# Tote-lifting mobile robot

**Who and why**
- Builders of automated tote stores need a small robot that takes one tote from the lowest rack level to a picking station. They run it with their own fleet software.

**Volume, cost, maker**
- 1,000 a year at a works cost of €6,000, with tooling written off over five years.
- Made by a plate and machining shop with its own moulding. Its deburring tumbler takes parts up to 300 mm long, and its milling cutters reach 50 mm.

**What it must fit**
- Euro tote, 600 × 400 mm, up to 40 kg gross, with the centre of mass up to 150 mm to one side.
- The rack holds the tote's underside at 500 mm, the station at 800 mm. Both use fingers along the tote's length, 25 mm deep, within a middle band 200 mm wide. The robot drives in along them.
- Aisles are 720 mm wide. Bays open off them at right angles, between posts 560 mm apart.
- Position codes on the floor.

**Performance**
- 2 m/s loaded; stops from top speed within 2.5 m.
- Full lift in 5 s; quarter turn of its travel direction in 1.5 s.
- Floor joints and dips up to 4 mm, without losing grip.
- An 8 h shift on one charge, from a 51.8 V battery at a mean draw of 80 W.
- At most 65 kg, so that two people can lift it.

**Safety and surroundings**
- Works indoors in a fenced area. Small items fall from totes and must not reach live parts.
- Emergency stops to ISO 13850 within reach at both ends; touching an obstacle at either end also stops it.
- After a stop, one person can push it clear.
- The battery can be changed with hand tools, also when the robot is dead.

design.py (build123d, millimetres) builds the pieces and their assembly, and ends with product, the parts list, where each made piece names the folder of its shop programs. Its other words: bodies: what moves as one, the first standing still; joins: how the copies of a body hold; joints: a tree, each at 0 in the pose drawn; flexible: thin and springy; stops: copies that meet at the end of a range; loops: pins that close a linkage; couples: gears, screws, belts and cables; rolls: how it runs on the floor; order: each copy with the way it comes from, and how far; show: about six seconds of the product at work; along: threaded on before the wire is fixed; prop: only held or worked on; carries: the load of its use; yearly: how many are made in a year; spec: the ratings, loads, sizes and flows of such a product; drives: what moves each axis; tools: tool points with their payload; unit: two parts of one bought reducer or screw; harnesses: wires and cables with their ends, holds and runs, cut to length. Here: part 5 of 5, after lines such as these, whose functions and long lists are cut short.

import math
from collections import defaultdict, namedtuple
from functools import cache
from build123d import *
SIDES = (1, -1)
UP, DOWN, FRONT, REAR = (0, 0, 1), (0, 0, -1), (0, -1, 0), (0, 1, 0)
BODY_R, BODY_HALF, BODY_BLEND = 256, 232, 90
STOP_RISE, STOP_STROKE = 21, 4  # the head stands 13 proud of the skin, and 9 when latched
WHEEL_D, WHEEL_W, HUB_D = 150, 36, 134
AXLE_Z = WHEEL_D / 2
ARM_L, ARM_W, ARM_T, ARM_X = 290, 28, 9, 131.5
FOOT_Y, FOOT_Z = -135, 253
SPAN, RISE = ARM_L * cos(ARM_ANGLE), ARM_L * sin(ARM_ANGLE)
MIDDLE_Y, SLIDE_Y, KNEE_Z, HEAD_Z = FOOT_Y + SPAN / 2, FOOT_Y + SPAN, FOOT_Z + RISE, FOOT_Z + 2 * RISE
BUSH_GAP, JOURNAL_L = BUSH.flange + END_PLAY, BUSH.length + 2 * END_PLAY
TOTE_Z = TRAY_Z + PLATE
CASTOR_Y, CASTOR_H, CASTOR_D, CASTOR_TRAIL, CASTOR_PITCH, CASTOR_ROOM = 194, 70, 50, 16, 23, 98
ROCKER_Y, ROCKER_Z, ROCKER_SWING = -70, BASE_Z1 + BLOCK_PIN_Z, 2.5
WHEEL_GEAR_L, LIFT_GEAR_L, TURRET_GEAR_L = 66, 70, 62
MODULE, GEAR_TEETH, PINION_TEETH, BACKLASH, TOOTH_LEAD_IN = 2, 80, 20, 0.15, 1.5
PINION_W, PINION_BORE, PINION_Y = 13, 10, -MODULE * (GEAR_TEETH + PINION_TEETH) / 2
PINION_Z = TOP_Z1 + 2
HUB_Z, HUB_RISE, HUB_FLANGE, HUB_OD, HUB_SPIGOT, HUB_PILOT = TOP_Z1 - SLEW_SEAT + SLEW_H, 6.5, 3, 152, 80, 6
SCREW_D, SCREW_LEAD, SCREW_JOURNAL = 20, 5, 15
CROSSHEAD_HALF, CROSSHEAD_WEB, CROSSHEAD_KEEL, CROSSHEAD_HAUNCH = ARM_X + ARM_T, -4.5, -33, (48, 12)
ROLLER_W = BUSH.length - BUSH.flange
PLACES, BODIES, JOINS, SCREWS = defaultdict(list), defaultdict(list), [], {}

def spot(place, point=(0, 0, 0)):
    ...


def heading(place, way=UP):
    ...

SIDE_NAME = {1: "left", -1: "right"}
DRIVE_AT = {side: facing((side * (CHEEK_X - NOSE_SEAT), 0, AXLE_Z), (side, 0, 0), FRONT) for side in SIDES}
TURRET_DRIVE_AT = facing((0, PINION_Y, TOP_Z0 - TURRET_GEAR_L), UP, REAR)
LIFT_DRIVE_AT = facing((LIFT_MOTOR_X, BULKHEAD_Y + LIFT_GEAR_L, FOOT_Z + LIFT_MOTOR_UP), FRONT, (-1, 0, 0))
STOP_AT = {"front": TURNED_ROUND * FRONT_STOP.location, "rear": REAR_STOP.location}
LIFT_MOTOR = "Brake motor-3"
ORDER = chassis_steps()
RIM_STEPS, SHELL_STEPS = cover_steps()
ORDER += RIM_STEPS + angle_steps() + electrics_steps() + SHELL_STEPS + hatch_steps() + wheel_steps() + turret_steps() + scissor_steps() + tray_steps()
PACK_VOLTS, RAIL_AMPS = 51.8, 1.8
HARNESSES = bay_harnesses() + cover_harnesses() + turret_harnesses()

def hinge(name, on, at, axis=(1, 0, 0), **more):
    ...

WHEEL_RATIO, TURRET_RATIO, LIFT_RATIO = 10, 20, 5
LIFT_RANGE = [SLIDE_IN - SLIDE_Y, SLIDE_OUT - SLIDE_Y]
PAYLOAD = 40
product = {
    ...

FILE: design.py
    "joints": [
        hinge("rocker", "chassis", (0, ROCKER_Y, ROCKER_Z), range=[-ROCKER_SWING, ROCKER_SWING], holds_by="load"),  # the floor sets it, and the robot's weight holds it there
        *[hinge(f"{SIDE_NAME[side]} wheel", "rocker", (side * (BODY_HALF - WHEEL_W / 2), 0, AXLE_Z)) for side in SIDES],
        *[hinge(f"{SIDE_NAME[side]} wheel rotor", "rocker", spot(DRIVE_AT[side])) for side in SIDES],
        hinge("front castor", "rocker", (0, -CASTOR_Y, CASTOR_H), UP),
        hinge("rear castor", "chassis", (0, CASTOR_Y, CASTOR_H), UP),
        *[hinge(f"{end} castor {SIDE_NAME[side]} wheel", f"{end} castor", (side * 14, y + CASTOR_TRAIL, CASTOR_D / 2)) for end, y in (("front", -CASTOR_Y), ("rear", CASTOR_Y)) for side in SIDES],
        hinge("turret", "chassis", (0, 0, HUB_Z), UP),
        hinge("pinion", "chassis", (0, PINION_Y, PINION_Z), UP),
        hinge("turret rotor", "chassis", spot(TURRET_DRIVE_AT), UP),
        {"name": "lift", "type": "slide", "on": "turret", "moves": "crosshead", "at": [0, SLIDE_Y, FOOT_Z], "axis": REAR, "range": LIFT_RANGE},
        hinge("ball screw", "turret", (0, FOOT_Y, FOOT_Z), REAR),
        hinge("motor sprocket", "turret", spot(LIFT_DRIVE_AT, (0, 0, LIFT_GEAR_L)), REAR),
        hinge("lift rotor", "turret", spot(LIFT_DRIVE_AT), REAR),
        hinge("lower frame", "turret", (0, FOOT_Y, FOOT_Z)),
        *[hinge(f"lower {SIDE_NAME[side]} arm", "crosshead", (side * CROSSHEAD_HALF, SLIDE_Y, FOOT_Z)) for side in SIDES],
        *[hinge(f"upper {SIDE_NAME[side]} arm", "lower frame", (side * CROSSHEAD_HALF, SLIDE_Y, KNEE_Z)) for side in SIDES],
        hinge("upper frame", "lower left arm", (CROSSHEAD_HALF, FOOT_Y, KNEE_Z)),
        hinge("deck", "upper left arm", (CROSSHEAD_HALF, FOOT_Y, HEAD_Z)),
        *[hinge(f"{SIDE_NAME[side]} roller", "upper frame", (side * ARM_X, SLIDE_Y, HEAD_Z)) for side in SIDES],
        *[{"name": f"{end} stop", "type": "slide", "on": "chassis", "moves": f"{end} stop", "at": spot(place), "axis": heading(place, DOWN), "range": [0, STOP_STROKE]} for end, place in STOP_AT.items()],
    ],
    "loops": [
        *[{"between": [f"{stage} {SIDE_NAME[side]} arm", f"{stage} frame"], "at": [side * CROSSHEAD_HALF, MIDDLE_Y, z + RISE / 2], "axis": [1, 0, 0]} for stage, z in (("lower", FOOT_Z), ("upper", KNEE_Z)) for side in SIDES],
        {"between": ["lower right arm", "upper frame"], "at": [-CROSSHEAD_HALF, FOOT_Y, KNEE_Z], "axis": [1, 0, 0]},
        {"between": ["upper right arm", "deck"], "at": [-CROSSHEAD_HALF, FOOT_Y, HEAD_Z], "axis": [1, 0, 0]},
        *[{"between": ["deck", f"{SIDE_NAME[side]} roller"], "type": "slot", "along": REAR, "at": [side * (ARM_X - BUSH_GAP - ROLLER_W / 2), SLIDE_Y, HEAD_Z], "axis": [1, 0, 0]} for side in SIDES],
    ],
    "stops": [
        {"joint": "rocker", "at": ROCKER_SWING, "between": ["Rocker cheek-1", "Buffer-3"]},
        {"joint": "rocker", "at": -ROCKER_SWING, "between": ["Rocker cheek-1", "Buffer-1"]},
        {"joint": "lift", "at": LIFT_RANGE[0], "between": ["Crosshead-1", "Buffer-5"]},
        {"joint": "lift", "at": LIFT_RANGE[1], "between": ["Cross shaft-1", "Rest pad-2"]},
    ],
    "couples": [
        *[{"follows": f"{name} wheel rotor", "drive": f"{name} wheel", "ratio": WHEEL_RATIO, "between": [f"Wheel reducer input-{k}", f"Wheel reducer output-{k}"], "unit": True} for k, name in ((1, "left"), (2, "right"))],
        {"follows": "pinion", "drive": "turret", "ratio": -GEAR_TEETH / PINION_TEETH, "between": ["Pinion-1", "Ring gear-1"]},
        {"follows": "turret rotor", "drive": "pinion", "ratio": TURRET_RATIO, "between": ["Turret reducer input-1", "Turret reducer output-1"], "unit": True},
        {"follows": "ball screw", "drive": "lift", "ratio": -360 / SCREW_LEAD, "between": ["Ball screw-1", "Ball nut-1"], "unit": True},
        {"follows": "motor sprocket", "drive": "ball screw", "between": ["Motor sprocket-1", "Screw sprocket-1"], "belt": "Chain-1"},
        {"follows": "lift rotor", "drive": "motor sprocket", "ratio": LIFT_RATIO, "between": ["Lift reducer input-1", "Lift reducer output-1"], "unit": True},
    ],
    "drives": [
        *[{"joint": f"{name} wheel", "by": [f"Brake motor-{k}", f"Brake motor shaft-{k}"], "rated": 11, "peak": 34, "speed": 1800, "brake": True} for k, name in ((1, "left"), (2, "right"))],
        {"joint": "turret", "by": ["Turret motor-1", "Turret motor shaft-1"], "rated": 21, "peak": 60, "speed": 225, "brake": True},
        {"joint": "lift", "by": [LIFT_MOTOR, "Brake motor shaft-3"], "rated": 8800, "peak": 13000, "speed": 37, "brake": True},
    ],
    "rolls": {"along": FRONT, "wheels": [["left wheel", "Tyre-1"], ["right wheel", "Tyre-2"], *[[body, *names] for body, names in BODIES.items() if "castor" in body and "wheel" in body]]},
    "tools": [{"on": "Tote tray-1", "at": [0, 0, TOTE_Z], "payload_kg": PAYLOAD}],
    "carries": [{"on": ["Tote tray-1", "Tote tray-2"], "newtons": 10 * PAYLOAD}],
    "harnesses": HARNESSES,
    "order": ORDER,
    "show": [
        {"move": {"lift": LIFT_RANGE[1]}, "seconds": 1.2},
        {"move": {"roll": 500}, "seconds": 1.3},
        {"move": {"turret": 90}, "seconds": 1},
        {"move": {"lift": LIFT_RANGE[0]}, "seconds": 3.5},
        {"move": {"lift": 0, "turret": 0, "roll": 0}, "seconds": 2.5},
    ],
    "spec": {"grams": 57500, "volts": PACK_VOLTS, "watts": 80, "run_hours": 8},
}
